**Product:** small tracked bomb disposal robot, driven from a distance

**Who and why**
- Police and army search teams must inspect, move and disable suspect items without sending a person forward.
- Many calls are in trains, buses and stairwells, where larger robots don't fit.

**Size and mass**
- Width: 480 mm at most, for vehicle aisles
- Length with the arm stowed: 1,100 mm at most, for the van's rack
- Mass with batteries: 75 kg at most, for a two-person lift

**Performance**
- Lifts 8 kg at full reach straight ahead
- Reaches at least 950 mm beyond the front of the tracks
- Climbs building stairs of 35°
- Drives at 6 km/h on level ground
- Works for 2 hours at a mean draw of 150 W, on a 24 V supply
- Main camera looks from at least 650 mm above the floor

**Safety and environment**
- One button on the robot cuts every drive, and the arm must then hold its load.
- Works in rain and mud, and is hosed down afterwards.

**Must fit**
- Carries two of the team's disposal tools, with barrels of 22 mm, while the gripper stays free.
- Spare batteries must be stock items from ordinary trade suppliers.

**Volume and cost**
- 100 robots a year
- Build cost: 30,000 dollars at most

**Maker**
- A machine and sheet-metal shop with a small moulding press
- The press cures rubber sections up to 25 mm thick.
- There is money for a few simple moulds only.

**Design reasoning**

## What the brief loads

I size the structure for 78 kg, my estimate from the groups of pieces, although the budget is 68 kg.

- Stairs: 78 × 9.81 × sin 35° = 439 N of track pull.
- Arm straight out: the load hangs 1.19 m from the shoulder, which makes 93 Nm. The arm's own 12.2 kg, centred about 0.63 m out, adds 75 Nm.
- Energy: 150 W × 2 h = 300 Wh.

## Fitting the drive into 480 mm

Two 70 mm tracks, each 6 mm clear of a 280 mm hull, make 432 mm. Inside, the hull is 268 mm wide, and each traction motor with its head and brake is 168 mm long. End to end they would need 336 mm, so they lie across the hull one above the other, with axes 76.5 mm apart and 4.5 mm between their cases. Each drives its rear axle by an 06B chain, 13 to 19 teeth.

A 500 W motor at 3,300 rpm, with a 14:1 head and this chain, gives 26 Nm at the axle. On the belt's 109 mm pitch radius, two tracks pull 476 N. Speed at that load is 6.6 km/h.

The flat run of track is 572 mm long. Stair edges at 35° with 180 mm risers lie about 315 mm apart, so the track alone can stand on a single edge. A sprung tail puts rollers 846 mm behind the front axle. It gives way by 112 mm, so that it doesn't lift the tracks at a kerb.

## Main choices

| Question | Chosen | Rejected, and why |
|---|---|---|
| Stowing the claw | Wrist folds it back beside the forearm: 995 mm overall | Pointing ahead, it makes the robot 1,313 mm long |
| Shoulder drive | Under the turret disc, with chains up to the shoulder | At the joint, a 100 mm wheel with its worm 63 mm away needs far more than the 80 mm cheeks, and lifts the motor above the deck |
| Batteries | Two 12 V, 18 Ah lead blocks, 11 kg | A lithium pack saves about 7 kg, but costs more and isn't a stock item everywhere |
| Track | Bought 720H timing belt with tread cured onto it | A track with its own cords and teeth needs a costly mould |
| Idler tyres | Solid urethane, cored by 30 pockets | Soft foam creeps under belt tension; an uncored tyre is 30 to 36 mm thick, over the press's 25 mm |

## Keeping the belt on and in pitch

The belt has 144 teeth of 12.7 mm. The drive tyre is machined aluminium with 54 grooves, so it keeps the pitch over 27 teeth in mesh. The grooves leave room under each tooth for soil.

At the peak of 70 Nm a track pulls 640 N, so each strand is pretensioned to 320 N. The front axles slide by ±6 mm on jack screws, reached with the belt on. Sixteen pairs of horns per track straddle the 44 mm tyres with 1.5 mm of play on each side. A strap joins each pair, so a side push bends the strap and doesn't peel the belt.

The idler wheels run in mud, which would soon get into bare bearings. A 26 × 34 × 4 mm lip seal therefore sits in each half of these wheels. The inner one runs on the axle's shoulder, the outer one on a steel collar under the end bolt.

## An arm that holds without power

Worm drives suit every heavy joint, because a small motor gives a large torque and little drives back. Spring brakes on shoulder, elbow, wrist and claw roll make the holding certain. The roll has only spur gears, so without its brake an off-axis load would turn the claw when the button is pressed. At the motor, 8 / (236 × 45 / 17) = 0.013 Nm is enough to hold it, and the brake adds 18 mm behind the motor, for which the claw case has room.

| Axis | Needs | Rated / peak | Drive |
|---|---|---|---|
| Turret | 44 Nm, arm out on a 15° side slope | 50 / 100 Nm | 50 W, 21:1, worm 100:1 |
| Shoulder | 168 Nm | 180 / 260 Nm | 150 W, 53:1, spurs 38:32, worm 40:1 |
| Elbow | 94 Nm | 105 / 140 Nm | 90 W, 103:1, worm 25:1 |
| Wrist | 30 Nm | 45 / 70 Nm | As the elbow |
| Claw roll | 8 Nm, load 100 mm off axis | 10 / 15 Nm | 20 W with brake, 236:1, spurs 45:17 |
| Each finger | 165 N × 0.17 m = 28 Nm, only while it closes | 20 / 28 Nm | 20 W, 236:1, worm 23:1 |

Elbow and wrist share one worm unit, which saves drawings, jigs and stock. Two 428H chains lift the shoulder. Each pulls 180 / 0.0265 / 2 = 3.4 kN and breaks at 23 kN. Alone at the peak, one would take 260 / 0.0265 = 9.8 kN, so either holds the arm.

The turret turns on a bought 150 × 210 mm crossed-roller ring. Two 6006 bearings carry the shoulder shaft, and two 6905 bearings each of the elbow and wrist shafts. At the rated 120 N, two fingers hold 8 kg only if friction reaches 0.33, which leaves no reserve. So the controller closes the grip with its peak of 28 Nm: 28 / 0.17 = 165 N, for which friction of 0.24 is enough. The fingers have rubber pads with a V-groove between them.

## Pieces and processes at 100 a year

| Pieces | Material | Process and what it asks |
|---|---|---|
| Hull | 5052, 4 to 8 mm; shelf 3 mm | Laser, fold, weld; inside bend radius 5 mm |
| Deck, battery lid, switch panel, plain sheet covers | 6061 | Laser; the deck's seal seat is milled |
| Arm shells, cheeks, claw case | 6061 | Milled, with corner radii to suit the cutter |
| Forks, palm and finger plates | 7075 | Milled or laser cut |
| Wheel axles, seal collars, joint shafts | 42CrMo4 | Turned, journals ground |
| Wheel halves (12), horns (64) | PA6-GF30 | Injection moulded, with draft |
| Treads (2), idler tyres (4) | Natural rubber, urethane | Pressed and cured |
| Skids, tail rollers | HDPE, acetal | Milled, turned |
| Harness guard and duct, pack shroud | PA12 | Sintered, no tooling |

Castings would need a pattern or die for each shape, so the arm is cut from stock. Moulds go only where one shape repeats or where rubber leaves no choice.

Motors, bearings, chains, worm sets, slip rings, encoders, cameras and radio are bought.

## Power, cables and the stop

The pack feeds a contactor through 80 A and 70 A fuses. The stop button breaks the supply to the contactor's coil and to the pan and tilt servos, and so cuts every drive.

A slip ring under the turret passes power and data. Two 5 mm cables run from board to board up the arm, through the hollow shoulder shaft and a slack loop at the elbow. The claw's cables lie on the wrist axis, so its 300° only twists them. Turret, shoulder, elbow and wrist have a board each; the two in the arm are reached through hatches.

The zoom camera stands on a post with a clamped hinge, so it can be folded. Its lead hangs in a wide bow: one about 35 mm shorter would pull straight at about 33° down, though the axis goes to 45°. Fixed cameras look ahead, astern, along the claw and along the tools.

## Building and servicing it

1. Weld and coat the hull; fit the tail, axles, motors and boards.
2. Fit wheels, tracks and horns; tension the belts.
3. Build turret, upper arm and slip ring on the deck at the bench, so that nothing in the turret has to mate as the deck goes down.
4. Lower the deck onto its gasket; fit the switch panel; lower the battery pack into its socket and fit the lid.
5. Add forearm, claw, tools and camera post.

The pack lifts out by a hand loop once the lid is off. It is charged outside the hull.

## Check against the brief

| Target | Verdict |
|---|---|
| Width 480 mm | Met: 432 mm |
| Stowed length 1,100 mm | Met: 995 mm, cleats to tail rollers |
| Mass 75 kg | Missed: the budget is 68 kg, but the estimate is about 78 kg |
| 8 kg at full reach ahead | To be tested. Torque: shoulder 168 of 180 Nm, elbow 94 of 105, wrist 30 of 45. The shoulder's spare 12 Nm rest on an estimated arm mass, so the arm must be weighed; if it is too heavy, the shoulder motor's head needs a higher ratio. Balance by estimate: 65 kg × 0.30 m holds 190 Nm against 160 Nm. The grip depends on friction of 0.24 |
| Reach 950 mm | Met: 1,220 − 169 = 1,051 mm |
| Stairs of 35° | To be tested: the rated pull of 476 N leaves 37 N over the slope's 439 N for losses in the tracks, beyond which the motors run above their rating; grip and balance are open too, and like the motors' heating must be worked out for a whole flight |
| 6 km/h | Met by calculation: 6.6 km/h at rated load |
| 2 h at 150 W, 24 V | 300 of 432 Wh; lead gives perhaps three quarters of its rating at this rate, so the margin is a thin 24 Wh, which age or cold can use up; to be tested, and the lithium blocks that replace them must give the 300 Wh too |
| Camera at 650 mm | Met: 718 mm when level, about 668 mm at the lens when tilted 45° down |
| Stop button, load held | Drives are cut. Shoulder, elbow, wrist and roll have brakes; turret and grip rely on gear friction, to be tested, and whichever slips needs a brake as well |
| Rain, mud, hosing | Not yet met at the grip, the rest to be tested: gaskets, lip seals and O-rings close the hull, the arm's joints and the idler wheels' bearings. The grip's worm and its front thrust bearing lie open; the cover and seal they need aren't in the model yet |
| Two 22 mm tools | Met: two clamps of 22 mm bore on the forearm's right; the claw is on its left, so the gripper stays free |
| Stock spare batteries | Met as drawn: 12 V, 18 Ah blocks of 181 × 77 × 167 mm are a common trade size. Open for the lithium blocks |
| 30,000 dollars | Not costed: bought parts, lithium blocks and the shop's hours at 100 robots a year have to be priced before release. A bought belt, shared worm units and few moulds serve it |

Weak spots I accept or still have to mend:

- Lead batteries are the first place to recover the missing mass. Two 12 V lithium blocks that trade suppliers stock and that bear the motors' current must replace them: 78 − 7 = 71 kg. That leaves about 166 Nm against 160 Nm ahead, so 3 kg of ballast must go back in at the stern, which makes 74 kg and about 185 Nm. That is only 1 kg under the limit, on estimated masses, so the changed robot must be weighed. Which stock block of this size gives the traction motors' 2 × 25 A on stairs, and more at their peaks, has still to be found. The model has neither these blocks nor the ballast, and the missed mass holds up its release.
- Abeam, the narrow hull tips at about 8 kg at full reach by estimate, and at about 7 kg with the lighter batteries and the ballast. A full load must be drawn in before slewing, and a tilt sensor stops the arm. The sensor acts too late for that, so the controller also limits the reach. From the joints' angles and the slope it works out where the weight of robot and load falls, always as for 8 kg, because nothing on the arm weighs the load. Within 30 mm of the edge of the tracks' footprint it lets the arm only draw in. On level ground, full reach ahead keeps (190 − 160) / (86 × 9.81) = 0.036 m, so it stays allowed. With the lighter batteries and the ballast it keeps (185 − 160) / (82 × 9.81) = 0.031 m, only about 1 mm over the limit, so any slope down ahead shortens the reach. Abeam, the load may stand about 1.0 m from the turret's axis: (8 + 12.2 × 0.53) × 1.0 / 86 = 0.17 m, with the edge at 0.20 m. With the lighter batteries and the ballast it is about 0.96 m. These limits rest on estimated masses and are to be tested on the weighed robot.
- The grip's friction of 0.24 is to be tested wet and muddy. So is the wear of the fingers' worm wheels, whose teeth are close to their limit, at 650 of 660 MPa, each time the grip closes with its peak. If the pads slip they need a coarser face, and if the teeth wear, a larger worm set must go in. The worm's cover and the seal of its front thrust bearing have still to be drawn.

design.py (build123d, millimetres) builds the pieces and their assembly, and ends with product, the parts list, where each made piece names the folder of its shop programs. Part 1 of 6:

FILE: design.py
"""Tracked bomb disposal robot: welded hull on two belts, turret arm with a side-folding claw, and a pan-tilt camera post."""
from collections import defaultdict, namedtuple
from contextlib import contextmanager
from math import acos, asin, atan2, cos, degrees, dist, hypot, pi, radians, sin, sqrt, tan

from build123d import *


# ---- Running gear. The nose points to -x, the left side is -y.
BELT_PITCH, BELT_TEETH, WHEEL_TEETH = 12.7, 144, 54  # length and pitch of a 720H timing belt
BELT_R = WHEEL_TEETH * BELT_PITCH / (2 * pi)
AXLE_X = (BELT_TEETH - WHEEL_TEETH) * BELT_PITCH / 4
BELT_TOOTH, BELT_FLANK = (4.4, 2.3), 20  # narrow width and height of the H profile, ISO 5296
GROOVE_PLAY, GROOVE_R = 1, 2.6  # the sprocket's grooves are round at the bottom, with 2.4 mm under each tooth for soil
BELT_ROOT = BELT_R - 0.69
TYRE_R, BELT_TOP, BELT_BACK, AXLE_Z = BELT_ROOT - BELT_TOOTH[1], BELT_ROOT + 2, 113, 128
TRACK_Y, TRACK_W, TYRE_W = 181, 70, 44
CLEATS, GUIDES, NOTCHES, NOTCH_R = 32, 16, 6, 99.5
HORN_L, HORN_FROM, HORN_T, HORN_HOLE, HORN_TONGUE = 55, 23.5, 11, 18, (9.6, 4.4)
HORN_Y, HORN_STRAP = HORN_FROM + HORN_T / 2, (16, 3)  # a strap between two cleats makes each pair of horns one stiff fork
TYRE_POCKETS, TYRE_POCKET_R, TYRE_WALL, TYRE_RINGS, SEAT_RIB = 6, (79, 97), 3, (81, 87), 5
IDLER_POCKETS, IDLER_WALL, IDLER_DRAFT = 30, 6, 0.5  # the idlers' treads stand on radial ribs
RIM_R, RIM_SEAT, WEB, SPOKES, SPOKE_H, SEAT_RIBS, WHEEL_BOLT_R = 76, 70, 3.5, 5, 19, 15, 52
HUB_AF, HUB_D, HUB_L, AXLE_D = 46, 52, 41, 20
SEAL_COLLAR = (26, 5)  # an idler's outer lip seal runs on it, the inner one on the axle's shoulder of the same diameter
SOCKET_R, SPOKE_ROOT_R, HORN_FLOOR_R = 1.5, 1.2, 1.1  # inside corners of the mouldings
STUB_FLANGE, STUB_T, STUB_BOLT, STUB_PILOT, TENSION = 80, 7, 15, 12, 6
HOUSING_BOLT, HOUSING_D, HOUSING_FLANGE = 25, 56, 84
STUB_RING, CAP_RING, GROOVE_DEPTH = 70, 82, 1.5  # O-rings of 2 mm cord, squeezed by a quarter
JACK_X, JACK_UP, JACK_BOLT, JACK_LUG, JACK_SCREW, JACK_NUT = -228, 6, 14, (18, 42, 14), 45, 7
SKID_X, SKID_FOOT, SKID_TOP, SKID_T = 143, 32, 100, 7
SKID_BOLTS, SKID_SCREW = [(x, z) for x in (-10, 10) for z in (116, 137)], 24
DRIVE_TEETH, DRIVE_CENTRES, CHAIN_LEAN = (13, 19), 85.2, 4 * 360 / WHEEL_TEETH  # 34 links of 06B chain
MOTOR_X, MOTOR_RISE = AXLE_X - DRIVE_CENTRES * cos(radians(CHAIN_LEAN)), DRIVE_CENTRES * sin(radians(CHAIN_LEAN))
MOTOR_Y, CHAIN_Y, MOTOR_BOLT_R, MOTOR_WALL, MOTOR_SHIM = 60, 76, 30, 8, 6
SPROCKET_HUB_D, SPROCKET_HUB, MOTOR_HUB_R, MOTOR_HUB_SCREW = 45, (-9, 13), 14, 11
MOTOR_FOOT = [(y, z) for y in (89, 105) for z in (-14, 14)]

# ---- Hull
NOSE, STERN, HULL_Y, BELLY_Z = -378, 385, 140, 46
SIDE_T, BELLY_T, RIM_T, RIM_W, DECK_T, LID_T = 6, 4, 6, 17, 5, 3
GASKET_T, GASKET_GAP, GASKET_HOLE = 1.5, 1, 10  # a washer in each hole takes the screw's force and limits the squeeze
DECK = 216
UNDER_DECK = DECK - DECK_T
RIM_Z = UNDER_DECK - GASKET_GAP - RIM_T
ON_GASKET = DECK + GASKET_GAP
LID = ON_GASKET + LID_T
FLOOR, INNER_Y = BELLY_Z + BELLY_T, HULL_Y - SIDE_T
KEEL = [(NOSE, RIM_Z), (NOSE, 80), (-344, BELLY_Z), (319, BELLY_Z), (STERN, 112), (STERN, RIM_Z)]
BEND_R = 5
SHELF_X, SHELF_Y, SHELF_Z, SHELF_T = 249, 44, 121, 3
SHELF = [(STERN - BELLY_T, SHELF_Z), (SHELF_X, SHELF_Z), (SHELF_X, FLOOR)]
BAY = (-30, 154)  # battery bay between the bulkheads
BAY_X = sum(BAY) / 2
BATTERY, MAT_T, BUFFER_T, STRAP_T = (181, 167, 77), 5, 1.5, 1  # 12 V 18 Ah block, lying on its side
PACK_Y, PACK_PLATE_T, PACK_PLUG, PACK_PLUG_NOSE, PACK_PLUG_SCREW = 9, 4, (40, 14, 30), (36, 10, 16), 12  # the pack plugs in as it is lowered
PACK_FACE, PACK_TOP = PACK_Y - BATTERY[1] / 2, FLOOR + MAT_T + 2 * BATTERY[2]
DOCK_AT, DOCK_H = (12, PACK_FACE - PACK_PLATE_T - PACK_PLUG[1] / 2), 26
PACK_PLUG_Z = FLOOR + DOCK_H + 1 + PACK_PLUG[2] / 2
TERMINAL, TERMINAL_RECESS, FUSE_HOLES = (78, -88, 64), (66, -69, 52), 30  # M5 terminals with their lugs; a MIDI fuse is bolted to one
SHROUD_WALL, SHROUD_SCREWS, SHROUD_GRIP = 2, [(BAY_X - 21, 192), (BAY_X + 21, 142)], 4.5
HATCH, LID_SIZE = (186, 190), (217, 219)
LID_SCREWS = [(BAY_X + x, y) for x in (-101, 0, 101) for y in (-102, 0, 102) if x or y]
PANEL_AT, PANEL_SIZE, PANEL_OPENING, PANEL_T = (271, 12.5), 192, 162, 4  # lifts off the main board and the chains
PANEL = ON_GASKET + PANEL_T
PANEL_SCREWS = [(PANEL_AT[0] + x, PANEL_AT[1] + y) for x in (-88.5, 0, 88.5) for y in (-88.5, 0, 88.5) if x or y]
RAIL_X, RAIL_L, RAIL_W, RAIL_H, RAIL_T, DECK_SCREW_Y = -40, 590, 30, 15, 3, 131
RAIL_SCREWS = [-275 + 110 * k for k in range(6)]
END_SCREWS = [(x, y) for x in (NOSE + 9, STERN - 9) for y in (-55, 55)] + [(355, y) for y in (-DECK_SCREW_Y, DECK_SCREW_Y)]
SIDE_SCREWS = [(RAIL_X + x, y) for x in RAIL_SCREWS for y in (-DECK_SCREW_Y, DECK_SCREW_Y)]
NOSE_EYES, STERN_EYES = [(-80, 130), (80, 130)], [(-102, 136), (102, 136)]
STERN_SOCKETS, BUMPER, BUMPER_Y = [(-104, 178), (104, 178)], (18, 50, 16), 111
DRIVER_AT, DRIVER_EAR = (80, 177), 45
POWER_UNITS, POWER_EAR = {"Contactor": (105, -110), "Main fuse": (22, -114), "Arm fuse": (22, 110), "Pack socket": DOCK_AT}, 30
MAIN_BOARD, MAIN_AT, MAIN_HOLE = (116, 88), 309, (49, 39)
JOINT_BOARD, JOINT_HOLE, BOARD_T, STANDOFF = (84, 42), (38, 17), 1.6, 6
MAIN_PLUGS = {"battery": (-40, -36), "coil": (-27, -37), "head": (-8, -37), "rear camera": (31, -37), "service": (50, -24), "tether": (50, 22), "stop": (29, 36), "accessory": (-16, 37),
              "front camera": (-38, 37), "arm": (-51, 20), "radio": (-51, -8), "drivers": (-51, -23), "key": (-36, -16), "pan": (-9, 20)}
JOINT_PLUGS = {"power in": (-37, 0), "power out": (-29.5, 0), "motor": (37, 0), "bus in": (-25, -16.3), "bus out": (-25, 16.3), "encoder": (24, -16.3), "brake": (26.5, 16.3),
               "claw camera": (-14, 16.3), "aiming camera": (-5, 16.3), "claw": (-28, 9.2), "tools": (-28, -9.6)}
COVER_AT, COVER_SIZE = (-96, -32), (96, 98, 26)
COVER_SCREWS, COVER_FOOT, COVER_PORT, TURRET_BOARD_X = [(-39, 0), (-17, -36), (-17, 36), (39, 0)], (2, 5), (-20, 0), -70
RADIO_AT, RADIO_SIZE, RADIO_EAR = (66, 24), (150, 68, 34), 52
RADIO_SCREWS = [(x, y) for x in (-55, 55) for y in (-28, 28)]
GUIDE_AT, GUIDE_SCREW, VENTS, RADIO_PORT, LID_CLIP = (36, -48), 5, [(2.5, 9), (2.5, 39)], (16, 14), (26, -90)
POD_AT, POD_SIZE, POD_WALL, POD_SWITCH, POD_SOCKET, STOP_AT = (209, -49), (56, 44, 34), 3.5, (11, 0), 15, (338, 72)
POD_SCREWS, SWITCH_DEPTH = [(-7, -17.5), (-7, 17.5)], 38  # the pod lifts the key switch and the radio's socket clear of the upper traction motor
DECK_SOCKETS = [(292, -58), (340, -58), (300, 20), (290, 84)]
FRONT_CAMERA_Z, HOOD_T, HOOD_SCREWS = 160, 4, [(-11, 192), (11, 192)]
CAMERA, CAMERA_SCREW, CAMERA_LEAD = (42, 34), 10, (-47, 0, 17)

# ---- Tail
TAIL_BOLTS = [(y, z) for y in (-72, 72) for z in (166, 188)]
TAIL_T, HANDLE_T = 8, 12
STRUT_PIN, STAY_PIN, TAIL_AXLE = (404, 168), (366, 69), (560, 30)
STRUT_D, STAY_Y, STAY_T, TAIL_BAR_D, STAY_BUSH, TAIL_HALF, ROLLER = 15, 9, 6, 20, 22, 58, (42, 22)
ROD_D, STRUT_STROKE, STAY_SLEEVE = 8, 60, (10, STAY_T + 0.4)  # the strut is a gas spring: the rollers give way upward by 112 mm
STRUT_L, STAY_L = (hypot(TAIL_AXLE[0] - x, TAIL_AXLE[1] - z) for x, z in (STRUT_PIN, STAY_PIN))

# ---- Worm units: a large size for turret and shoulder, a small one for elbow and wrist
Unit = namedtuple("Unit", "span journal bore width half corner screw side pilot face_r shaft")
LARGE = Unit(span=48.25, journal=15, bore=35, width=11.75, half=22, corner=(18, 18), screw=4, side=(-14, 30), pilot=24, face_r=17.5, shaft=10)
SMALL = Unit(span=21, journal=12, bore=28, width=8, half=16, corner=(17, 11), screw=3, side=(-9, 11), pilot=18, face_r=13, shaft=8)
CARRIER_X, CAP_T, PLATE_T, PROUD, SHIM_T = 22, 6.5, 8, 1.5, 0.5
DRIVE_SHAFT, DRIVE_PIN = 24, 8.5
PRESSURE, BACKLASH, GREASE_WAY, CARRIER_SCREWS = 20, 0.2, 22, (16, 14)
WormSet = namedtuple("WormSet", "module teeth centres width length")  # bought matched sets: ground worm, throated wheel of aluminium bronze
SHOULDER_SET = WormSet(module=2.5, teeth=40, centres=63, width=20, length=40)  # at 180 N m 400 MPa on the flanks, of 660 allowed (DIN 3996)
JOINT_SET = WormSet(module=2.5, teeth=25, centres=42.5, width=18, length=36)  # at 105 N m 560 MPa
TURRET_SET = WormSet(module=2, teeth=100, centres=112, width=12, length=30)  # at 100 N m 200 MPa
GRIP_SET = WormSet(module=1.5, teeth=23, centres=25, width=11, length=22)  # at 20 N m 550 MPa, at 28 N m 650 MPa
TURRET_A, SHOULDER_A, ELBOW_A, GRIP_A = (gears.centres for gears in (TURRET_SET, SHOULDER_SET, JOINT_SET, GRIP_SET))
SPUR_MODULE, SPUR_TEETH, SPUR_W = 1.5, (32, 38), 12
SPUR_A = SPUR_MODULE * sum(SPUR_TEETH) / 2

# ---- Turret and shoulder
TURRET_X, DISC_R, DISC_TOP, DISC_T, SHOULDER_Z = -245, 100, 227, 10, 298
RING, RING_BOLT_R, RING_SCREW_R, RING_DOWEL_AT, SPIGOT_BORE, SPIGOT_H = (150, 210, 16), 82.5, 99, 112.5, 145, 3
SEAL_LEAD, SEAL_LEAD_ANGLE, TURRET_SEAL_Z, TURRET_SEAL_W = 1.6, 20, DECK - 2.4, 3.6  # lead-in for the turret's O-ring, ISO 3601-2, and its groove
TURRET_WHEEL_Z, TURRET_WHEEL_BORE, TURRET_WORM_AT = 172, 154, 118
CHEEK_R, CHEEK_IN, CHEEK_WALL, CHEEK_OUT, CHEEK_ROOM, CHEEK_COVER_T = 40, 29, 44, 67, 33.5, 5
CHEEK_FOOT, CHEEK_BOLT, CHEEK_DOWEL = 35.5, 34, 15
CHEEK_SCREWS = [(x, y) for x in (-36.3, 36.3) for y in (-4, -62)] + [(0, 36.3)]
CHEEK_RECESS = (-56, 40)
LIFT_TEETH, LIFT_CENTRES, LIFT_CHAIN_Y, LIFT_END = 13, 10.5 * 12.7, 54.5, 58  # a chain in each cheek, at a seventh of its breaking load; either alone holds the arm
HANGER_T, HANGER_IN, HANGER_BOLT, HANGER_BOARD, HANGER_SHIM = 8, 13, 22, -56, 2
SHOULDER_AF, SPROCKET_AF, LIFT_SEAT = 32, 22, HANGER_IN - 1
PANCAKE, PANCAKE_WEB, PANCAKE_PIN = (52, 130, 24), 3, 74  # bore, diameter and height of the slip ring that hangs under the basket
SLIP_STAY_Z, SLIP_STAY_T, SLIP_STAY_W = 55, 3, 40
HARNESS_Z, HARNESS_OFF, HARNESS_R, HARNESS_TURN, HARNESS_BEND = 35, 2.7, 36, 70, 16  # the harness runs behind the left chain, round the encoder
DUCT_W, DUCT_WALL, DUCT_RAMP, DUCT_NOTCH = 12, 1.5, [(-66, HARNESS_Z), (-36.5, 64.5)], (9, 32)  # and climbs between its strands in a closed duct
GUARD_SCREWS, DUCT_SCREWS, EAR_T = [(-34, -25), (13, 37)], [(-13, -42), (13, -42)], 3

# ---- Arm
UPPER_L, FORE_L, CLAW_L = 400, 455, 365
UPPER_UP, FORE_UP, CLAW_UP = 34.5, 7, 11
LINK_HALF, LINK_WALL, LINK_FLOOR, WORM_TILT, TIP_R = 28, 3, 13, 10, 38
TIP_BACK = ELBOW_A + SMALL.half + 0.5 + LINK_WALL
JOINT_AF, JOINT_END_AF, JOINT_D, JOINT_BORE, JOINT_SEAT = 27, 21, 25, 14, 15
UPPER_BOLTS = [(62, 31), (200, 26.5), (335, 29.5), (62, -31), (200, -28.5)]
FORE_BOLTS = [(123, -27), (123, 9), (280, -27), (280, 9), (365, 15)]
UPPER_BLANKS = [(58, -6), (82, -6), (82, -28), (168, -24), (208, 8), (326, -36), (331, -13)]  # threads for accessories, each closed by a button screw
ELBOW_BLANKS, WRIST_BLANKS, BLANK_SUNK = [(-34, -19)], [(29, -52), (29, -19)], 1.7  # sunk, because fork and claw swing over them
TOOL_BLANKS, UPPER_SEAM = [(323, -73), (342, -73)], (215, -8)
UPPER_BOARD, FORE_BOARD = (130, 0), (206, -9)
BOARD_HATCH, BOARD_WINDOW, HATCH_T, HATCH_SCREW = (106, 50), (87, 44), 2, (48.5, 15)
CABLE_WAY, CABLE_OFF, SEAL_T, SEAL_SEAT = (16, 10), 3.5, 5, 30
FORE_ROOT, FORE_TOP, FORE_BOTTOM, FORK_END, FORK_T = 100, -34, 16, 146, 11
FORK_BOLTS = [(x, y) for x in (108, 138) for y in (-25, 7)]
FORK_COVER_T, FORK_COVER_SCREWS = 2, [(x, z) for x in (-5, 95, 123) for z in (-33.5, 33.5)]
ELBOW_PORT, WRIST_PORT, LOOP_PORT = 356, (-52, 0), (-43, -10)
GLAND_HOLES = [(3, (0, 2.1)), (3, (0, -2.1))]
ENCODER_SCREWS = [(-37.5, -10), (-37.5, 10)]
WRIST_CAP_SCREWS = [(-29, -17), (-29, 17)]
TOOL_Z, TOOL_YS, TOOL_D, TOOL_X, TOOL_BACK, CLAMP_L, CLAMP_EAR = -85, (-67, -1), 22, 331, 172, 114, 18
CLAMP_SCREWS, CLAMP_HALF, TOOL_PLATE_T, AIM_AT = (-40, 0, 40), 16, 6, (432, -34)
CLAMP_BACK, CLAMP_STUD, TOOL_MODULE_AT, TOOL_MODULE = 14, 40, (323, 2), (50, 36, 24)

# ---- Claw: lengths along it count from the wrist axis
CASE_IN, CASE_FLOOR, CASE_OUT, CASE_R, CASE_END = 29, 38, 103, 32, 84
ROLL_Z, ROLL_MODULE, ROLL_TEETH, ROLL_W = 58, 1, (17, 45), 7
ROLL_A = ROLL_MODULE * sum(ROLL_TEETH) / 2
NOSE_FROM, GEAR_FROM, JOURNAL_FROM, NOSE_TO, HEAD_TO = 89, 89.5, 99, 123, 140
NOSE_SCREWS = [(x, y) for x in (22, -26) for y in (-26, 26)]
CASE_SCREWS = [(62, -26), (62, 26), (-18.5, -18.5), (-18.5, 18.5)]
SERVO_SCREWS, SERVO_PIN = [(0, -10), (0, 10)], 11.5
PIVOT, FINGER_W, FINGER_HUB = 160, 16, 26
THRUST, WORM_BUSH, WORM_NUT = (10, 24, 9), (12, 10), (18, 7.6)  # 51100 thrust bearing, 14 kN at rest, against 3.3 kN at the peak torque
WEB_FROM, WEB_TO, SPINDLE_BORE, SPINDLE_HEAD = 122, 133, THRUST[1] + 0.4, 56  # the spindle's web stands between two such bearings
FINGER_T, PALM_HALF, PALM_T, BLOCK_FROM = 5, 13.2, 5, 178
PALM_SCREWS, BLOCK_SCREWS = [(135.5, -20), (135.5, 20)], [(192, 0)]
PALM_DOWELS, BLOCK_DOWELS = [(130.5, -14.5), (130.5, 14.5)], [(192, -8), (192, 8)]  # through both palm plates: they fix the meshes' centres and take the worm's thrust
NOSE_DOWELS = [(-15, -27.5), (-15, 27.5)]  # fix the centres of the roll's spur pair
FINGER_PINS, KNUCKLE, TIP_SCREWS, TIP_FROM, PAD_T = [(0, -8.5), (0, 8.5)], (30, 48), [(124, 0), (124, -12)], 132, 2
CLAW_CAMERA, CLAW_CAMERA_UP, CASE_PORT = (121, -12), 12, (8, 61)
CAPSULE, CAPSULE_FLANGE, CAPSULE_STUB, CAPSULE_SCREW_R = (12.5, 15), (24, 1.5), (5, 5), 9  # 12.5 mm capsule slip ring with flange, behind the grip motor
SLIP_AT, HOLDER_T, HOLDER_SCREWS, SLIP_TUBE = -7, 5, [(7, ROLL_Z - 6), (7, ROLL_Z + 6)], 13
SERVO_D, SERVO_L = 26, 72
ROLL_BRAKE = (22, 18)  # behind the roll's motor
CLIPS, CLIP_EAR = [(46, 21), (22, -21)], 8
VEE_AT, VEE_W, VEE_DEPTH, PAD_L = 170, 28, 2.5, 20  # a cross groove between the pads seats round work

# ---- Camera post and antennas
POST_AT, POST_HINGE, POST_HALF, POST_SLOT, POST_BOLT = (298, -110), 350, 25, 17, 12
POST_D, POST_BORE, POST_L, LEDGE_T, LEDGE_SCREW, REAR_CAMERA_X = 32, 28, 154, 6, 23, 72
POST_PIN, COLLAR_H, COLLAR_EAR, STUB_Z, STUB_X = 16, 20, 27, 470, -56
NUT_SLOT, ARM_EAR, ARM_SCREW = 2, 8, (26, 5)
ARM_HALF, ARM_CLIP, ARM_CLIP_LEAN = 22, (-2, 5), 15  # the clip of the head's cable leans astern, so that the loop stands off from the stub antenna
PAN_LOOP, PAN_LOOP_LEG, PAN_LOOP_BEND = [(74, 38, 512), (58, 70, 552)], 20, 5  # the head's cable passes the pan outside the neck, with slack for half a turn each way
POST_BLANKS, NECK_BORE, NECK_SCREWS, PAN_SPACER_D, PAN_MOTOR_D = [(0, -17), (0, 17)], 23, (-17, -42), 23.9, 22
NECK_TOP, NECK_L, PAN_SEAT, TILT_SEAT, HEAD_WALL = 594, 108, 30, 10, 6
HEAD_MOTOR_SCREWS, TRUNNION_SCREWS = [(-8, 0), (8, 0)], [(0, -12.2), (0, 12.2)]
BAR_H, HEAD_HALF, UPRIGHT_Y, UPRIGHT_T, TILT_Z, TILT_UP = 18, 18, -20, 37, 718, 12
UPRIGHT_H = TILT_Z - NECK_TOP - 1 - BAR_H
UPRIGHT_BOLTS, UPRIGHT_PORT = [(-10, 14), (10, 14)], 26
UPRIGHT_SCREWS = [(x, y) for x in (-13.5, 13.5) for y in (-32, -95)]
HOUSING_X, HOUSING_H, HOUSING_W = (-52, 48), 62, 57
HOUSING_SCREWS = [(x, y) for x in (-28, 28) for y in (-27, 27)]
LENS_Z, ZOOM_SCREWS, BEZEL_R = 31, [(-20, 0), (20, 0)], 24
MAST_AT, MAST_HINGE, MAST_HALF, MAST_T, MAST_BOLT = (255, 43), 388, 13, 12, 7

TIGHT, SNUG, EASY = 0.012, 0.006, 0.02  # shafts: over size in large bearings and as dowels (m5, m6) and in small bearings (k5); under size where they slide in (f7)
N7, M7 = 0.02, 0.01  # under size of the seats that large and small bearings are pressed into
H7 = 0.02  # over size of the seats that bearings slide into, in retaining compound
DOWEL_GRIP, DOWEL_PLAY = 0.02, 0.03  # under size of the reamed hole that keeps a dowel, and over size of those that slide onto a pair
HEX_GRIP = 0.03  # under size of the hexagon bores of wheels and sprockets, which are pressed on
EDGE_BREAK = 0.3  # on pieces that are too long for the tumbler
PILOT = 0.04  # play of the spigots that centre the turret
PITCH = {2: 0.4, 2.5: 0.45, 3: 0.5, 4: 0.7, 5: 0.8, 6: 1, 8: 1.25, 10: 1.5, 12: 1, 16: 1, 22: 1}
CLEAR = {2: 2.4, 2.5: 2.9, 3: 3.4, 4: 4.5, 5: 5.5, 6: 6.6, 8: 9}
SIDES = {"+Z": Rot(0, 0, 0), "-Z": Rot(180, 0, 0), "+X": Rot(0, 90, 0), "-X": Rot(0, -90, 0), "+Y": Rot(-90, 0, 0), "-Y": Rot(90, 0, 0)}
LEFT, FLIP, TURN = SIDES["-Y"], Rot(180, 0, 0), Rot(0, 180, 0)


# ======================================================================== sketch and feature helpers
def on(side, at, points=((0, 0),)):
    """Places on the face that looks to that side; a point gives the two other coordinates."""
    k = "XYZ".index(side[1])
    return [Pos(*p[:k], at, *p[k:]) * SIDES[side] for p in points]


def grid(x, y, centre=(0, 0)):
    return [(centre[0] + a, centre[1] + b) for a in sorted({-x, x}) for b in sorted({-y, y})]


def polar(r, angle):
    return r * cos(radians(angle)), r * sin(radians(angle))


def ring(r, count, start=0.0):
    return [polar(r, start + 360 * k / count) for k in range(count)]


def moved(frame, points):
    """Points of a frame that lies in the XY plane, seen from outside it; corner radii are kept."""
    return [(*tuple((frame * Pos(*p[:2])).position)[:2], *p[2:]) for p in points]


def outline(points):
    """A face inside the corners (x, y) or (x, y, radius)."""
    corners = []
    for before, here, after in zip(points[-1:] + points[:-1], points, points[1:] + points[:1]):
        p, r = Vector(*here[:2]), here[2] if len(here) > 2 else 0
        u, v = (Vector(*before[:2]) - p).normalized(), (Vector(*after[:2]) - p).normalized()
        half = acos(max(-1, u.dot(v))) / 2
        corners.append((p + u * (r / tan(half)), p + (u + v).normalized() * (r / sin(half) - r), p + v * (r / tan(half))) if r else (p,))
    edges = []
    for corner, following in zip(corners, corners[1:] + corners[:1]):
        if len(corner) > 1:
            edges.append(Edge.make_three_point_arc(*corner))
        if (following[0] - corner[-1]).length > 1e-6:
            edges.append(Edge.make_line(corner[-1], following[0]))
    face = Face(Wire(edges))
    return face if face.normal_at().Z > 0 else -face


def box(x0, x1, y0, y1, r=0.0):
    return outline([(x0, y0, r), (x1, y0, r), (x1, y1, r), (x0, y1, r)])


def plate(w, h, r=0.0, at=(0, 0)):
    return box(at[0] - w / 2, at[0] + w / 2, at[1] - h / 2, at[1] + h / 2, r)


def arch(half, foot, r=0.0):
    """Round about the origin, and straight down to y = foot."""
    return outline([(-half, foot, r), (half, foot, r), (half, half, half), (-half, half, half)])


def disc(d, at=(0, 0)):
    return Face(Wire.make_circle(d / 2, Plane((*at, 0))))


def hexagon(af, r=0.0):
    return outline([(*corner, r) for corner in ring(af / sqrt(3), 6, 30)])


def milled(face, bosses, r):
    """What a cutter that leaves corners of radius r clears of the face, between the bosses."""
    room = face.cut(*bosses).faces().sort_by(SortBy.AREA)[-1] if bosses else face
    sharp = []
    for vertex in room.vertices():
        ways = [e.tangent_at(t) for e in room.edges() for t in (0, 1) if (e.position_at(t) - Vector(vertex)).length < 1e-5]
        if len(ways) == 2 and abs(ways[0].dot(ways[1])) < 0.999:
            sharp.append(vertex)
    return room.fillet_2d(r, sharp) if sharp else room


def pad(face, start, end, along="Z", mode=Mode.ADD):
    """Extrudes a sketch between two coordinates of an axis; the sketch's axes are the two others."""
    plane = {"Z": Plane.XY.offset(start), "Y": Plane.XZ.offset(-start), "X": Plane.YZ.offset(start)}[along]
    way = Vector(*[(axis == along) * (end - start) for axis in "XYZ"])
    extrude(plane * face, amount=way.length, dir=way.normalized(), mode=mode)


def pocket(face, start, end, along="Z"):
    pad(face, start, end, along, Mode.SUBTRACT)


def spin(profile, mode=Mode.ADD):
    """Revolves the corners (radius, z) about Z."""
    revolve(Plane.XZ * outline(profile), Axis.Z, mode=mode)


def shaft(start, *lengths, bore=0.0, lead=0.5, mode=Mode.ADD):
    """A stepped round from z = start through (diameter, z at its end), with lead-in chamfers at both ends."""
    profile, z = [], start
    for d, end in lengths:
        profile, z = profile + [(d / 2, z), (d / 2, end)], end
    (first, _), (last, _), r = profile[0], profile[-1], bore / 2
    if lead:
        profile = [(first - lead, start), (first, start + lead), *profile[1:-1], (last, z - lead), (last - lead, z)]
    inside = [(r + lead, z), (r, z - lead), (r, start + lead), (r + lead, start)] if bore and lead else [(r, z), (r, start)]
    spin(profile + inside, mode)


def sink(places, profile):
    tool = Solid.revolve(Plane.XZ * outline([(0, 0), *profile]), 360, Axis.Z)
    add([tool.moved(place) for place in places], mode=Mode.SUBTRACT)


def holes(places, d, depth):
    sink(places, [(d / 2, 0), (d / 2, -depth), (0, -depth)])


def seats(places, d, depth, lead=0.5):
    """Flat-bottomed bores with a lead-in."""
    sink(places, [(d / 2 + lead, 0), (d / 2, -lead), (d / 2, -depth), (0, -depth)])


def blind(places, d, depth, drill, further):
    sink(places, [(d / 2, 0), (d / 2, -depth), (drill / 2, -depth), (drill / 2, -depth - further), (0, -depth - further - drill / 2 / tan(radians(70)))])


def tapped(places, m, depth):
    """Blind threads, drilled two pitches deeper."""
    blind(places, m, depth, m - PITCH[m], 2 * PITCH[m])


def reamed(places, d, depth):
    blind(places, d, depth, round(d - 0.2, 1), 1)


def countersunk(places, m, depth):
    head, r = 1.12 * m, CLEAR[m] / 2
    sink(places, [(head, 0), (r, r - head), (r, -depth), (0, -depth)])


def counterbored(places, m, depth, sunk):
    head, r = {3: 3.1, 4: 3.75, 5: 4.75, 6: 5.5}[m], CLEAR[m] / 2
    sink(places, [(head, 0), (head, -sunk), (r, -sunk), (r, -depth), (0, -depth)])


def gear_face(module, teeth, helix=0.0, turn=0.0, addendum=1.0):
    """Involute teeth, the first on +X."""
    r = module * teeth / 2 / cos(radians(helix))
    angle = atan2(tan(radians(PRESSURE)), cos(radians(helix)))
    base, root, tip = r * cos(angle), r - 1.25 * module, r + addendum * module
    involute = lambda a: tan(a) - a
    half = lambda x: degrees(pi / 2 / teeth - BACKLASH / 2 / r + involute(angle) - involute(acos(min(1, base / x))))
    low = max(base, root)
    radii, edges = (low, (low + tip) / 2, tip), []
    for k in range(teeth):
        at, step = turn + 360 * k / teeth, 360 / teeth
        if low > root:
            edges += [Edge.make_line(polar(root, at + s * half(low)), polar(low, at + s * half(low))) for s in (-1, 1)]
        edges += [Edge.make_three_point_arc(*[polar(x, at + s * half(x)) for x in radii]) for s in (-1, 1)]
        edges.append(Edge.make_three_point_arc(*[polar(tip, at + s * half(tip)) for s in (-1, 0, 1)]))
        edges.append(Edge.make_three_point_arc(polar(root, at + half(low)), polar(root, at + step / 2), polar(root, at + step - half(low))))
    return Face(Wire(edges))


def helical(module, teeth, width, helix, addendum):
    """The toothed rim of a right-handed worm wheel, about z = 0."""
    twist = degrees(width * sin(radians(helix)) / (module * teeth))
    loft([Pos(0, 0, s * width / 2) * gear_face(module, teeth, helix, s * twist, addendum) for s in (-1, 1)], ruled=True)


def worm_lead(module, helix):
    return pi * module / cos(radians(helix))


def worm_groove(module, d, middle, length, helix):
    """Cuts a right-handed single start, whose gap looks to +Y at z = middle."""
    lead, slope = worm_lead(module, helix), tan(radians(PRESSURE))
    section = [(d / 2 + h, s * (lead / 4 + h * slope)) for h, s in ((-1.25 * module, -1), (1.2 * module, -1), (1.2 * module, 1), (-1.25 * module, 1))]
    turn = Solid.sweep(Plane.XZ * outline(section), Wire([Edge.make_helix(lead, lead, d / 2)]), is_frenet=True)
    reach = int(length / 2 / lead) + 2
    for k in range(-reach, reach):
        add(turn.moved(Pos(0, 0, middle + (k - 0.25) * lead)), mode=Mode.SUBTRACT, clean=False)


def folded(line, t):
    """The section of a sheet whose outside follows the line, which turns left at each corner."""
    points = [Vector(*p) for p in line]
    normals = [Vector(0, 0, 1).cross(b - a).normalized() for a, b in zip(points, points[1:])]
    inner = [p + (a + b) * (t / (1 + a.dot(b))) for p, a, b in zip(points, normals[:1] + normals, normals + normals[-1:])]
    bent = lambda row, r: [(p.X, p.Y, r if 0 < k < len(row) - 1 else 0) for k, p in enumerate(row)]
    return outline(bent(points, BEND_R + t) + bent(inner, BEND_R)[::-1])


# ======================================================================== frames of the links
TURRET = Pos(TURRET_X, 0, 0)
SHOULDER = Pos(TURRET_X, 0, SHOULDER_Z) * LEFT
UPPER = SHOULDER * Rot(0, 0, UPPER_UP)
FORE = UPPER * Pos(UPPER_L, 0) * Rot(0, 0, 180 - FORE_UP - UPPER_UP)
CLAW = FORE * Pos(FORE_L, 0) * Rot(0, 0, CLAW_UP + FORE_UP - 180)
PALM = CLAW * Pos(0, 0, ROLL_Z)
ROLL = PALM * SIDES["+X"]
UPPER_TIP, FORE_TIP = (Pos(length, 0) * Rot(0, 0, -WORM_TILT) for length in (UPPER_L, FORE_L))
ARM_BUFFER, ARM_BUFFER_H = Pos(80, 37.6, -14) * SIDES["+Y"], 6
TURRET_GEAR = Pos(TURRET_X, 0, TURRET_WHEEL_Z) * Rot(0, 0, TURRET_WORM_AT)
BASKET = Pos(TURRET_X, 0, SHOULDER_Z - LIFT_CENTRES) * LEFT
TURRET_BOARD = Pos(TURRET_BOARD_X, 0, FLOOR) * Rot(0, 0, -90)  # its plugs are reached from the battery bay
POST = Pos(*POST_AT, 0)
UPRIGHT = POST * Pos(0, UPRIGHT_Y, TILT_Z) * LEFT
HEAD = UPRIGHT * Rot(0, 0, -TILT_UP) * Pos(0, 0, -4) * FLIP


def worm_frame(gear, centres):
    """Z along the worm with its motor at -Z, Y towards the wheel."""
    return gear * Pos(0, -centres) * SIDES["+X"]


def carrier_end(unit):
    return unit.span + unit.width - PROUD


def carrier_bolts(unit, centres):
    """Where a carrier's side screws stand, seen along the wheel's axis."""
    return grid(unit.side[1], 0, (0, unit.side[0] - centres))


def along_belt(s):
    """The place on the line through the axles under the belt's point s, with Y outward; s = 0 is the middle of the top run."""
    half = BELT_TEETH * BELT_PITCH / 2
    lap, s = divmod(s + AXLE_X, half)
    straight = min(s, 2 * AXLE_X)
    return Rot(0, 0, 180 * lap) * Pos(straight - AXLE_X, 0) * Rot(0, 0, -degrees((s - straight) / BELT_R))


def belt_stations(count, phase=0.0):
    return [along_belt((k + phase) * BELT_TEETH * BELT_PITCH / count) for k in range(count)]


# ======================================================================== hull
def make_belly():
    with BuildPart() as belly:
        pad(folded(KEEL, BELLY_T), -INNER_Y, INNER_Y, "Y")
        holes(on("-X", NOSE, NOSE_EYES) + on("+X", STERN, STERN_EYES), CLEAR[8], BELLY_T)
        holes(on("-X", NOSE, [(0, FRONT_CAMERA_Z)]), 22, BELLY_T)
        holes(on("-X", NOSE, HOOD_SCREWS), 4, BELLY_T)
        holes(on("+X", STERN, TAIL_BOLTS), CLEAR[6], BELLY_T)
        holes(on("+X", STERN, STERN_SOCKETS), 14, BELLY_T)
        holes(on("+Z", FLOOR, moved(TURRET_BOARD, grid(*JOINT_HOLE))), 3, BELLY_T)
        holes(on("+Z", FLOOR, [p for at in POWER_UNITS.values() for p in grid(POWER_EAR, 0, at)]), 4, BELLY_T)
    return belly.part


def make_hull_side():
    with BuildPart() as side:
        with BuildSketch():
            add(outline([(x, z, BEND_R + BELLY_T if z < RIM_Z else 0) for x, z in KEEL]))
            with Locations((-AXLE_X, AXLE_Z)):  # the front axle slides to tension the belt
                SlotCenterToCenter(2 * TENSION, STUB_PILOT + 0.3, mode=Mode.SUBTRACT)
            with Locations(grid(0, STUB_BOLT, (-AXLE_X, AXLE_Z))), GridLocations(2 * STUB_BOLT, 0, 2, 1):
                SlotCenterToCenter(2 * TENSION, CLEAR[6], mode=Mode.SUBTRACT)
            with Locations((0, AXLE_Z)):
                Circle(STUB_PILOT / 2 + 0.15, mode=Mode.SUBTRACT)
            with Locations((AXLE_X, AXLE_Z)):
                Circle(HOUSING_D / 2 + 0.15, mode=Mode.SUBTRACT)
        extrude(amount=SIDE_T)
        holes(on("+Z", SIDE_T, grid(STUB_BOLT, STUB_BOLT, (0, AXLE_Z)) + grid(HOUSING_BOLT, HOUSING_BOLT, (AXLE_X, AXLE_Z))), CLEAR[6], SIDE_T)
        holes(on("+Z", SIDE_T, grid(0, JACK_BOLT, (JACK_X, AXLE_Z))), CLEAR[6], SIDE_T)
        holes(on("+Z", SIDE_T, [(at + x, z) for at in (-SKID_X, SKID_X) for x, z in SKID_BOLTS]), 4, SIDE_T)
        holes(on("+Z", SIDE_T, grid(DRIVER_EAR, 0, DRIVER_AT)), 4, SIDE_T)
    return side.part


def bulkhead(t):
    with BuildPart() as wall:
        with BuildSketch():
            add(box(-INNER_Y, INNER_Y, FLOOR, RIM_Z))
            with Locations((0, AXLE_Z)):
                RectangleRounded(100, 104, 12, mode=Mode.SUBTRACT)
                with GridLocations(244, 96, 2, 2):  # cable ways
                    SlotOverall(40, 14, rotation=90, mode=Mode.SUBTRACT)
        extrude(amount=t)
    return wall.part


def make_front_bulkhead():
    return bulkhead(BELLY_T)


def make_motor_bulkhead():  # bears the pull of both chains
    with BuildPart() as wall:
        add(bulkhead(MOTOR_WALL))
        countersunk(on("-Z", 0, [(s * y, AXLE_Z + s * MOTOR_RISE + z) for s in (-1, 1) for y, z in MOTOR_FOOT]), 6, MOTOR_WALL)
    return wall.part


def make_battery_guide():  # centres the pack before its plug meets the socket
    edge = (BATTERY[1] + PACK_PLATE_T) / 2 + STRAP_T + 0.5
    with BuildPart() as guide:
        pad(outline([(edge, FLOOR), (edge + 20, FLOOR), (edge + 12, FLOOR + 50, 2), (edge + 4, FLOOR + 50, 2), (edge, FLOOR + 36)]), 0, BELLY_T)
    return guide.part


def make_shelf():
    with BuildPart() as shelf:
        pad(folded(SHELF, SHELF_T), -SHELF_Y, SHELF_Y, "Y")
        holes(on("+Z", SHELF_Z, grid(*MAIN_HOLE, (MAIN_AT, 0))), 3, SHELF_T)
    return shelf.part


def hull_frame(t, hole):
    with BuildPart() as frame:
        pad(box(NOSE, STERN, -HULL_Y, HULL_Y, 2), 0, t)
        pocket(box(NOSE + RIM_W, STERN - RIM_W, RIM_W - HULL_Y, HULL_Y - RIM_W, 8), 0, t)
        holes(on("+Z", t, SIDE_SCREWS + END_SCREWS), hole, t)
    return frame.part


def make_hull_rim():
    return hull_frame(RIM_T, 5)


def make_deck_gasket():
    return hull_frame(GASKET_T, GASKET_HOLE)


TURRET_UNIT_BOLTS, TURRET_UNIT_DOWEL = moved(TURRET_GEAR, carrier_bolts(LARGE, TURRET_A)), moved(TURRET_GEAR, [(0, -TURRET_A)])
RING_SCREWS, RING_BOLTS, RING_DOWELS = moved(TURRET, ring(RING_SCREW_R, 8)), ring(RING_BOLT_R, 8, 22.5), ring(RING_SCREW_R, 2, RING_DOWEL_AT)
POST_BOLTS, MAST_BOLTS, TURRET_BORE = grid(POST_BOLT, 0, POST_AT), grid(MAST_BOLT, 0, MAST_AT), 181

DOWEL_SLOT = TURRET * Rot(0, 0, RING_DOWEL_AT) * plate(6, 5 + DOWEL_PLAY, 2.2, (-RING_SCREW_R, 0))  # takes up what the dowels' distance strays


def seal_seat():
    """The corners (radius, z) of the turret's bore from the deck's top down, with a rounded lead-in."""
    r = TURRET_BORE / 2
    return [(r + 2, 0), (r + SEAL_LEAD * tan(radians(SEAL_LEAD_ANGLE)), 0, 0.3), (r, -SEAL_LEAD, 1), (r, -DECK_T), (0, -DECK_T)]


def make_deck():
    with BuildPart() as deck:
        pad(box(NOSE, STERN, -HULL_Y, HULL_Y, 2), 0, DECK_T)
        pocket(plate(*HATCH, 3, (BAY_X, 0)), 0, DECK_T)
        pocket(plate(PANEL_OPENING, PANEL_OPENING, 3, PANEL_AT), 0, DECK_T)
        sink(on("+Z", DECK_T, [(TURRET_X, 0)]), seal_seat())
        holes(on("+Z", DECK_T, SIDE_SCREWS + END_SCREWS), CLEAR[5], DECK_T)
        countersunk(on("+Z", DECK_T, RING_SCREWS + TURRET_UNIT_BOLTS) + on("-Z", 0, POST_BOLTS), 5, DECK_T)
        holes(on("+Z", DECK_T, LID_SCREWS + PANEL_SCREWS + moved(Pos(*COVER_AT), COVER_SCREWS)), 4, DECK_T)
        holes(on("+Z", DECK_T, moved(TURRET, RING_DOWELS[:1])), 5 + DOWEL_PLAY, DECK_T)  # these three dowels fix the centres of the turret's mesh
        pocket(DOWEL_SLOT, 0, DECK_T)
        holes(on("+Z", DECK_T, TURRET_UNIT_DOWEL), 6, DECK_T)
        holes(on("+Z", DECK_T, moved(Pos(*COVER_AT), [COVER_PORT])), 26, DECK_T)  # for greasing the turret's wheel
    return deck.part


def make_switch_panel():
    with BuildPart() as panel:
        pad(plate(PANEL_SIZE, PANEL_SIZE, 7, PANEL_AT), 0, PANEL_T)
        holes(on("+Z", PANEL_T, PANEL_SCREWS), CLEAR[4], PANEL_T)
        holes(on("+Z", PANEL_T, DECK_SOCKETS), 16, PANEL_T)
        holes(on("+Z", PANEL_T, [STOP_AT]), 22, PANEL_T)
        pocket(Pos(*POD_AT) * box(-14, 24, -11, 11, 5), 0, PANEL_T)
        countersunk(on("-Z", 0, moved(Pos(*POD_AT), POD_SCREWS)), 4, PANEL_T)
        countersunk(on("-Z", 0, MAST_BOLTS), 5, PANEL_T)
    return panel.part


POD_PORT = on("-X", -POD_SIZE[0] / 2, [(0, POD_SOCKET)])


def make_switch_pod():
    length, width, height = POD_SIZE
    with BuildPart() as pod:
        pad(plate(length, width, 5), 0, height)
        chamfer(pod.edges().group_by(Axis.Z)[-1], 1.5)
        pocket(milled(plate(length - 2 * POD_WALL, width - 2 * POD_WALL, 4.5), [disc(10, at) for at in POD_SCREWS], 4.5), 0, height - POD_WALL)
        tapped(on("-Z", 0, POD_SCREWS), 4, 10)
        holes(on("+Z", height, [POD_SWITCH]), 22, POD_WALL)
        holes(POD_PORT, 16, POD_WALL)
    return pod.part


def gasket(outside, opening, screws):
    with BuildPart() as seal:
        pad(outside, 0, GASKET_T)
        pocket(opening, 0, GASKET_T)
        holes(on("+Z", GASKET_T, screws), GASKET_HOLE, GASKET_T)
    return seal.part


def make_panel_gasket():
    return gasket(plate(PANEL_SIZE, PANEL_SIZE, 7, PANEL_AT), plate(PANEL_OPENING, PANEL_OPENING, 3, PANEL_AT), PANEL_SCREWS)


def make_battery_lid():
    with BuildPart() as lid:
        pad(plate(*LID_SIZE, 8, (BAY_X, 0)), 0, LID_T)
        holes(on("+Z", LID_T, LID_SCREWS), CLEAR[4], LID_T)
        holes(on("+Z", LID_T, [*grid(RADIO_EAR, 0, RADIO_AT), LID_CLIP]), 3, LID_T)
        holes(on("+Z", LID_T, VENTS), 12, LID_T)  # the hull breathes here; the pack is charged outside it
        countersunk(on("-Z", 0, moved(Pos(*RADIO_AT), RADIO_SCREWS) + grid(GUIDE_SCREW, 0, GUIDE_AT)), 3, LID_T)
    return lid.part


def make_lid_gasket():
    return gasket(plate(*LID_SIZE, 8, (BAY_X, 0)), plate(*HATCH, 3, (BAY_X, 0)), LID_SCREWS)


def make_battery_mat():
    with BuildPart() as mat:
        pad(plate(40, 150, 8), 0, MAT_T)
    return mat.part


def make_battery_buffer():  # on the bulkheads: the pack slides past without squeezing it
    with BuildPart() as strip:
        pad(plate(24, 140, 3), 0, BUFFER_T)
    return strip.part


def make_battery_pad():  # the lid squeezes it onto the batteries
    with BuildPart() as cushion:
        pad(plate(40, 150, 8), 0, 12)
    return cushion.part


PACK_PLUG_SCREWS = grid(PACK_PLUG_SCREW, 0, (DOCK_AT[0], PACK_PLUG_Z))


def make_pack_plate():  # bonded to both blocks under their strap
    low, high, left, (x0, x1) = PACK_PLUG_Z - 12, PACK_PLUG_Z + 15, DOCK_AT[0] - PACK_PLUG[0] / 2, (BAY_X - 27, BAY_X + 27)
    with BuildPart() as holder:
        pad(outline([(left, low, 3), (x0, low, 3), (x0, FLOOR + MAT_T, 3), (x1, FLOOR + MAT_T, 3), (x1, PACK_TOP, 3), (x0, PACK_TOP, 3), (x0, high, 3), (left, high, 3)]), 0, PACK_PLATE_T)
        countersunk(on("-Z", 0, PACK_PLUG_SCREWS), 3, PACK_PLATE_T)
        holes(on("-Z", 0, SHROUD_SCREWS), 3, PACK_PLATE_T)
    return holder.part


SHROUD_H = PACK_PLATE_T + PACK_PLUG[1]

def make_pack_shroud():  # z = 0 on the blocks' face; it covers all four terminals, the fuse and the leads
    half, foot, wall = BATTERY[0] / 2 - 0.5, PACK_PLUG_Z + PACK_PLUG[2] / 2 + 0.5, SHROUD_WALL
    inner, deep = TERMINAL_RECESS[0] + 0.5, BATTERY[1] / 2 + TERMINAL_RECESS[1] - 0.5
    with BuildPart() as shroud:
        pad(box(BAY_X - half, BAY_X + half, foot, PACK_TOP), 0.5, SHROUD_H)
        chamfer(shroud.edges().group_by(Axis.Z)[-1], 1.5)
        for s in (-1, 1):  # wings close the terminals' recesses at the ends and on top
            for top in (PACK_TOP - BATTERY[2] - 0.5, PACK_TOP):
                pad(box(BAY_X + s * inner, BAY_X + s * half, top - 24, top), -deep, 0.5)
        pocket(box(BAY_X - half + wall, BAY_X + half - wall, foot + wall, PACK_TOP - wall), -deep, SHROUD_H - wall)
        pocket(box(BAY_X - 31, BAY_X + 28, foot, PACK_TOP), 0, PACK_PLATE_T + STRAP_T + 0.5)  # plate and strap
        pocket(plate(PACK_PLUG[0] - 8, 4 * wall, 0, (DOCK_AT[0], foot)), 0, SHROUD_H - wall)  # the plug's leads
        for at in SHROUD_SCREWS:
            pad(disc(10, at), PACK_PLATE_T, SHROUD_H)
        counterbored(on("+Z", SHROUD_H, SHROUD_SCREWS), 3, SHROUD_H, SHROUD_H - PACK_PLATE_T - SHROUD_GRIP)
    return shroud.part


def make_deck_rail():
    with BuildPart() as rail:
        pad(box(-RAIL_W / 2, RAIL_W / 2, 0, RAIL_H), -RAIL_L / 2, RAIL_L / 2, "X")
        pocket(plate(RAIL_L, RAIL_W - 2 * RAIL_T), RAIL_T, RAIL_H)
        holes(on("+Z", RAIL_T, [(x, DECK_SCREW_Y - HULL_Y + RAIL_W / 2) for x in RAIL_SCREWS]), CLEAR[5], RAIL_T)
    return rail.part


def cover_outline(inset, r):
    x, y = (size / 2 - inset for size in COVER_SIZE[:2])
    return outline([(-x, -y, y), (x, -y, r), (x, y, r), (-x, y, y)])


def make_drive_cover():
    height, wall, (ledge, foot) = COVER_SIZE[2], 2.5, COVER_FOOT
    with BuildPart() as cover:
        pad(cover_outline(0, 7), 0, foot)
        pad(cover_outline(ledge, 7), foot, height)
        chamfer(cover.edges().group_by(Axis.Z)[-1], 0.7)
        pocket(milled(cover_outline(ledge + wall, 4.5), [disc(12, at) for at in COVER_SCREWS], 4.5), 0, height - wall)
        counterbored(on("+Z", height, COVER_SCREWS), 4, height, 7)
    return cover.part


def make_cover_gasket():
    return gasket(cover_outline(0, 7), milled(cover_outline(5.5, 4.5), [disc(14.5, at) for at in COVER_SCREWS], 3), COVER_SCREWS)


RADIO_PORTS = on("+X", RADIO_SIZE[0] / 2, [RADIO_PORT]) + on("-X", -RADIO_SIZE[0] / 2, [(0, RADIO_PORT[1])])


def make_radio_cover():
    length, width, height = RADIO_SIZE
    with BuildPart() as cover:
        pad(plate(length, width, 5), 0, height)
        chamfer(cover.edges().group_by(Axis.Z)[-1], 1.5)
        pocket(milled(plate(length - 5, width - 5, 4.5), [disc(10, at) for at in RADIO_SCREWS], 4.5), 0, height - 2.5)
        tapped(on("-Z", 0, RADIO_SCREWS), 3, 8)
        holes(RADIO_PORTS, 14, 2.5)
        holes(on("-X", -length / 2, grid(15, 11, (0, 16))), CLEAR[5], 2.5)  # drain and air holes
    return cover.part


def make_tether_guide():
    with BuildPart() as guide:
        pad(disc(26), 0, 54)
        pad(box(-13, 13, -47, 13, 13), 42, 54)
        seats(on("+Z", 54, [(0, -34)]), 14, 12, 1)
        seats(on("+Z", 54), 14, 30, 1)
        tapped(on("-Z", 0, grid(GUIDE_SCREW, 0)), 3, 8)
    return guide.part


def make_camera_hood():  # a short visor: it stays behind the line of the tracks
    roof = FRONT_CAMERA_Z + 16
    with BuildPart() as hood:
        pad(outline([(0, roof), (0, 200), (-HOOD_T, 200), (-HOOD_T, roof + 7, 6.5), (-7, roof + 3), (-7, roof)]), -22, 22, "Y")
        holes(on("+X", 0, HOOD_SCREWS), CLEAR[4], HOOD_T)
    return hood.part


# ======================================================================== tail
def make_tail_plate():
    """Sketched across (y) and up (z) on the stern."""
    lugs = [(-STRUT_D / 2 - 8.2, -STRUT_D / 2 - 0.2, STRUT_PIN), (STRUT_D / 2 + 0.2, STRUT_D / 2 + 8.2, STRUT_PIN)]
    half = [(40, 116, 4), (50, 154, 10), (124, 154, 10), (124, 200, 10)]
    with BuildPart() as tail:
        pad(outline(half + [(-y, z, r) for y, z, r in half[::-1]]), STERN, STERN + TAIL_T, "X")
        for y0, y1, (x, z) in lugs:
            pad(box(y0, y1, z - 9, z + 9, 1), STERN, x + 8, "X")
        holes(on("-X", STERN, TAIL_BOLTS), CLEAR[6], TAIL_T)
        holes(on("-X", STERN, STERN_SOCKETS), 16, TAIL_T)
        holes(on("-Y", -20, [STRUT_PIN]), CLEAR[6], 40)
    return tail.part


def make_stay_lug():  # welded to the slope of the stern
    with BuildPart() as lug:
        pad(outline([(336, 63), (366, 55, 9), (380, 69, 9), (372, 99)]), 0, STAY_T)
        holes(on("+Z", STAY_T, [STAY_PIN]), CLEAR[6], STAY_T)
    return lug.part


def make_handle():
    with BuildPart() as handle:
        pad(outline([(-80, 157, 4), (-64, 157, 4), (-64, 202, 7), (64, 202, 7), (64, 157, 4), (80, 157, 4), (80, 258, 14), (-80, 258, 14)]), 0, HANDLE_T)
        pocket(box(-64, 64, 213, 244, 7), 0, HANDLE_T)
        chamfer(handle.edges().group_by(Axis.Z)[-1] + handle.edges().group_by(Axis.Z)[0], 2)
        holes(on("+Z", HANDLE_T, TAIL_BOLTS), CLEAR[6], HANDLE_T)
    return handle.part


STRUT_MOUTH, PISTON_AT = STRUT_STROKE + 16, STRUT_STROKE + 36


def make_tail_strut():
    """z = 0 on the tail's axle."""
    with BuildPart() as strut:
        shaft(STRUT_MOUTH, (STRUT_D, STRUT_L + 7), lead=1)
        holes(on("-Z", STRUT_MOUTH), ROD_D + 0.1, PISTON_AT - STRUT_MOUTH)
        holes(on("-Z", PISTON_AT), STRUT_D - 2, STRUT_STROKE + 8)
        holes(on("+Y", STRUT_D / 2, [(0, STRUT_L)]), 6.1, STRUT_D)
    return strut.part


def make_tail_rod():
    return turned((ROD_D, PISTON_AT), (STRUT_D - 2.1, PISTON_AT + 8), start=-6, lead=0.5)


def make_stay_sleeve():
    return turned(STAY_SLEEVE, bore=6.2, lead=0.3)


def make_stay_bush():
    return turned((STAY_BUSH + 3, 0), (STAY_BUSH, STAY_T), (STAY_BUSH + 1.2, STAY_T + 0.8), start=-0.8, bore=TAIL_BAR_D + 0.2)


def make_tail_stay():
    with BuildPart() as stay:
        with BuildSketch():
            SlotArc(Edge.make_three_point_arc((0, 0), (STAY_L / 2, 20), (STAY_L, 0)), 16)
            Circle(16)
            with Locations((STAY_L, 0)):
                Circle(10.5)
        extrude(amount=STAY_T)
        holes(on("+Z", STAY_T), STAY_BUSH + 0.1, STAY_T)
        holes(on("+Z", STAY_T, [(STAY_L, 0)]), STAY_SLEEVE[0] + 0.3, STAY_T)
    return stay.part


TAIL_END = TAIL_HALF + ROLLER[1] + 0.4


def make_tail_axle():
    with BuildPart() as axle:
        shaft(-TAIL_END, (10.9, -TAIL_HALF), (TAIL_BAR_D, TAIL_HALF), (10.9, TAIL_END))
        holes(on("+X", TAIL_BAR_D / 2), 16, 2)
        holes(on("+X", TAIL_BAR_D / 2), ROD_D, TAIL_BAR_D)
        tapped(on("+Z", TAIL_END) + on("-Z", -TAIL_END), 6, 12)
    return axle.part


def make_tail_roller():
    r, width = ROLLER[0] / 2, ROLLER[1]
    with BuildPart() as roller:
        spin([(6, 0), (r - 3, 0), (r, 3), (r, width - 3), (r - 3, width), (6, width), (5.5, width - 0.5), (5.5, 0.5)])
    return roller.part


# ======================================================================== running gear
def belt_tooth(width, height):
    flare = (height + 1) * tan(radians(BELT_FLANK))
    return outline([(-width / 2, BELT_ROOT - height), (width / 2, BELT_ROOT - height), (width / 2 + flare, BELT_ROOT + 1), (-width / 2 - flare, BELT_ROOT + 1)])


def band(inner, outer):
    with BuildPart() as loop:
        with BuildSketch():
            SlotCenterToCenter(2 * AXLE_X, 2 * outer)
            SlotCenterToCenter(2 * AXLE_X, 2 * inner, mode=Mode.SUBTRACT)
        extrude(amount=TRACK_W / 2, both=True)
    return loop.part


def horn_notches():  # 46 mm of cords run whole between them
    with BuildPart() as notch:
        pad(box(-HORN_TONGUE[0] / 2 - 0.2, HORN_TONGUE[0] / 2 + 0.2, TYRE_R - 1, BELT_BACK + 1), HORN_FROM - 0.2, TRACK_W / 2)
    return [at * side * notch.part for at in belt_stations(GUIDES) for side in (Pos(0, 0, 0), TURN)]


def make_track_belt():
    notches = horn_notches()
    with BuildPart() as tooth:
        pad(belt_tooth(*BELT_TOOTH), -TRACK_W / 2, TRACK_W / 2)
    with BuildPart() as belt:
        add(band(BELT_ROOT, BELT_TOP))
        add([at * tooth.part for at in belt_stations(BELT_TEETH)])
        add(notches, mode=Mode.SUBTRACT)
    return belt.part


def make_track():  # the tread, vulcanised onto the back of the belt, whose cords take the pull
    notches = horn_notches()
    with BuildPart() as cleat:
        loft([Plane.XZ.offset(1 - BELT_BACK) * plate(28, TRACK_W - 1), Plane.XZ.offset(-AXLE_Z) * plate(11, 44)], ruled=True)
    with BuildPart() as track:
        add(band(BELT_TOP, BELT_BACK))
        add([at * cleat.part for at in belt_stations(CLEATS, 0.5)])
        add(notches, mode=Mode.SUBTRACT)
    return track.part


def make_horn_strap():  # 170 MPa when a wheel pushes a horn with 200 N
    with BuildPart() as strap:
        pad(plate(HORN_STRAP[0], TRACK_W, 2), 0, HORN_STRAP[1])
        holes(on("+Z", HORN_STRAP[1], grid(0, HORN_Y)), 5.2, HORN_STRAP[1])
    return strap.part


def horn_outline(inset):
    """Its tongue stands on the strap through a notch in the belt's edge, and its shoulders clamp the belt."""
    (width, length), foot = HORN_TONGUE, 0.6 * inset
    half = [(width / 2 - inset, foot), (width / 2 - inset, length + foot), (9.5 - inset, length + foot + 0.3), (9 - inset, HORN_L - inset, 6)]
    return outline(half + [(-p[0], *p[1:]) for p in half[::-1]])


def horn_recess(inset):
    half = [(inset + 4, 21 + inset, 2), (inset + 4.4, 8 + inset, 1.2), (7.2 - inset, 8 + inset, 1.2), (6.6 - inset, HORN_L - 2.5 - inset, 3.5)]
    return outline(half + [(-x, y, r) for x, y, r in half[::-1]])


def make_guide_horn():
    with BuildPart() as horn:
        loft([horn_outline(0.2), Pos(0, 0, HORN_T) * horn_outline(0)], ruled=True)
        loft([Pos(0, 0, 3) * horn_recess(0.15), Pos(0, 0, HORN_T) * horn_recess(0)], ruled=True, mode=Mode.SUBTRACT)
        fillet(horn.edges(Select.LAST).group_by(Axis.Z)[0], HORN_FLOOR_R)
        sink(on("-Y", 0, [(0, HORN_T / 2)]), [(2.05, 0), (1.9, -HORN_HOLE), (0, -HORN_HOLE)])
    return horn.part


WHEEL_BOLTS = ring(WHEEL_BOLT_R, SPOKES)
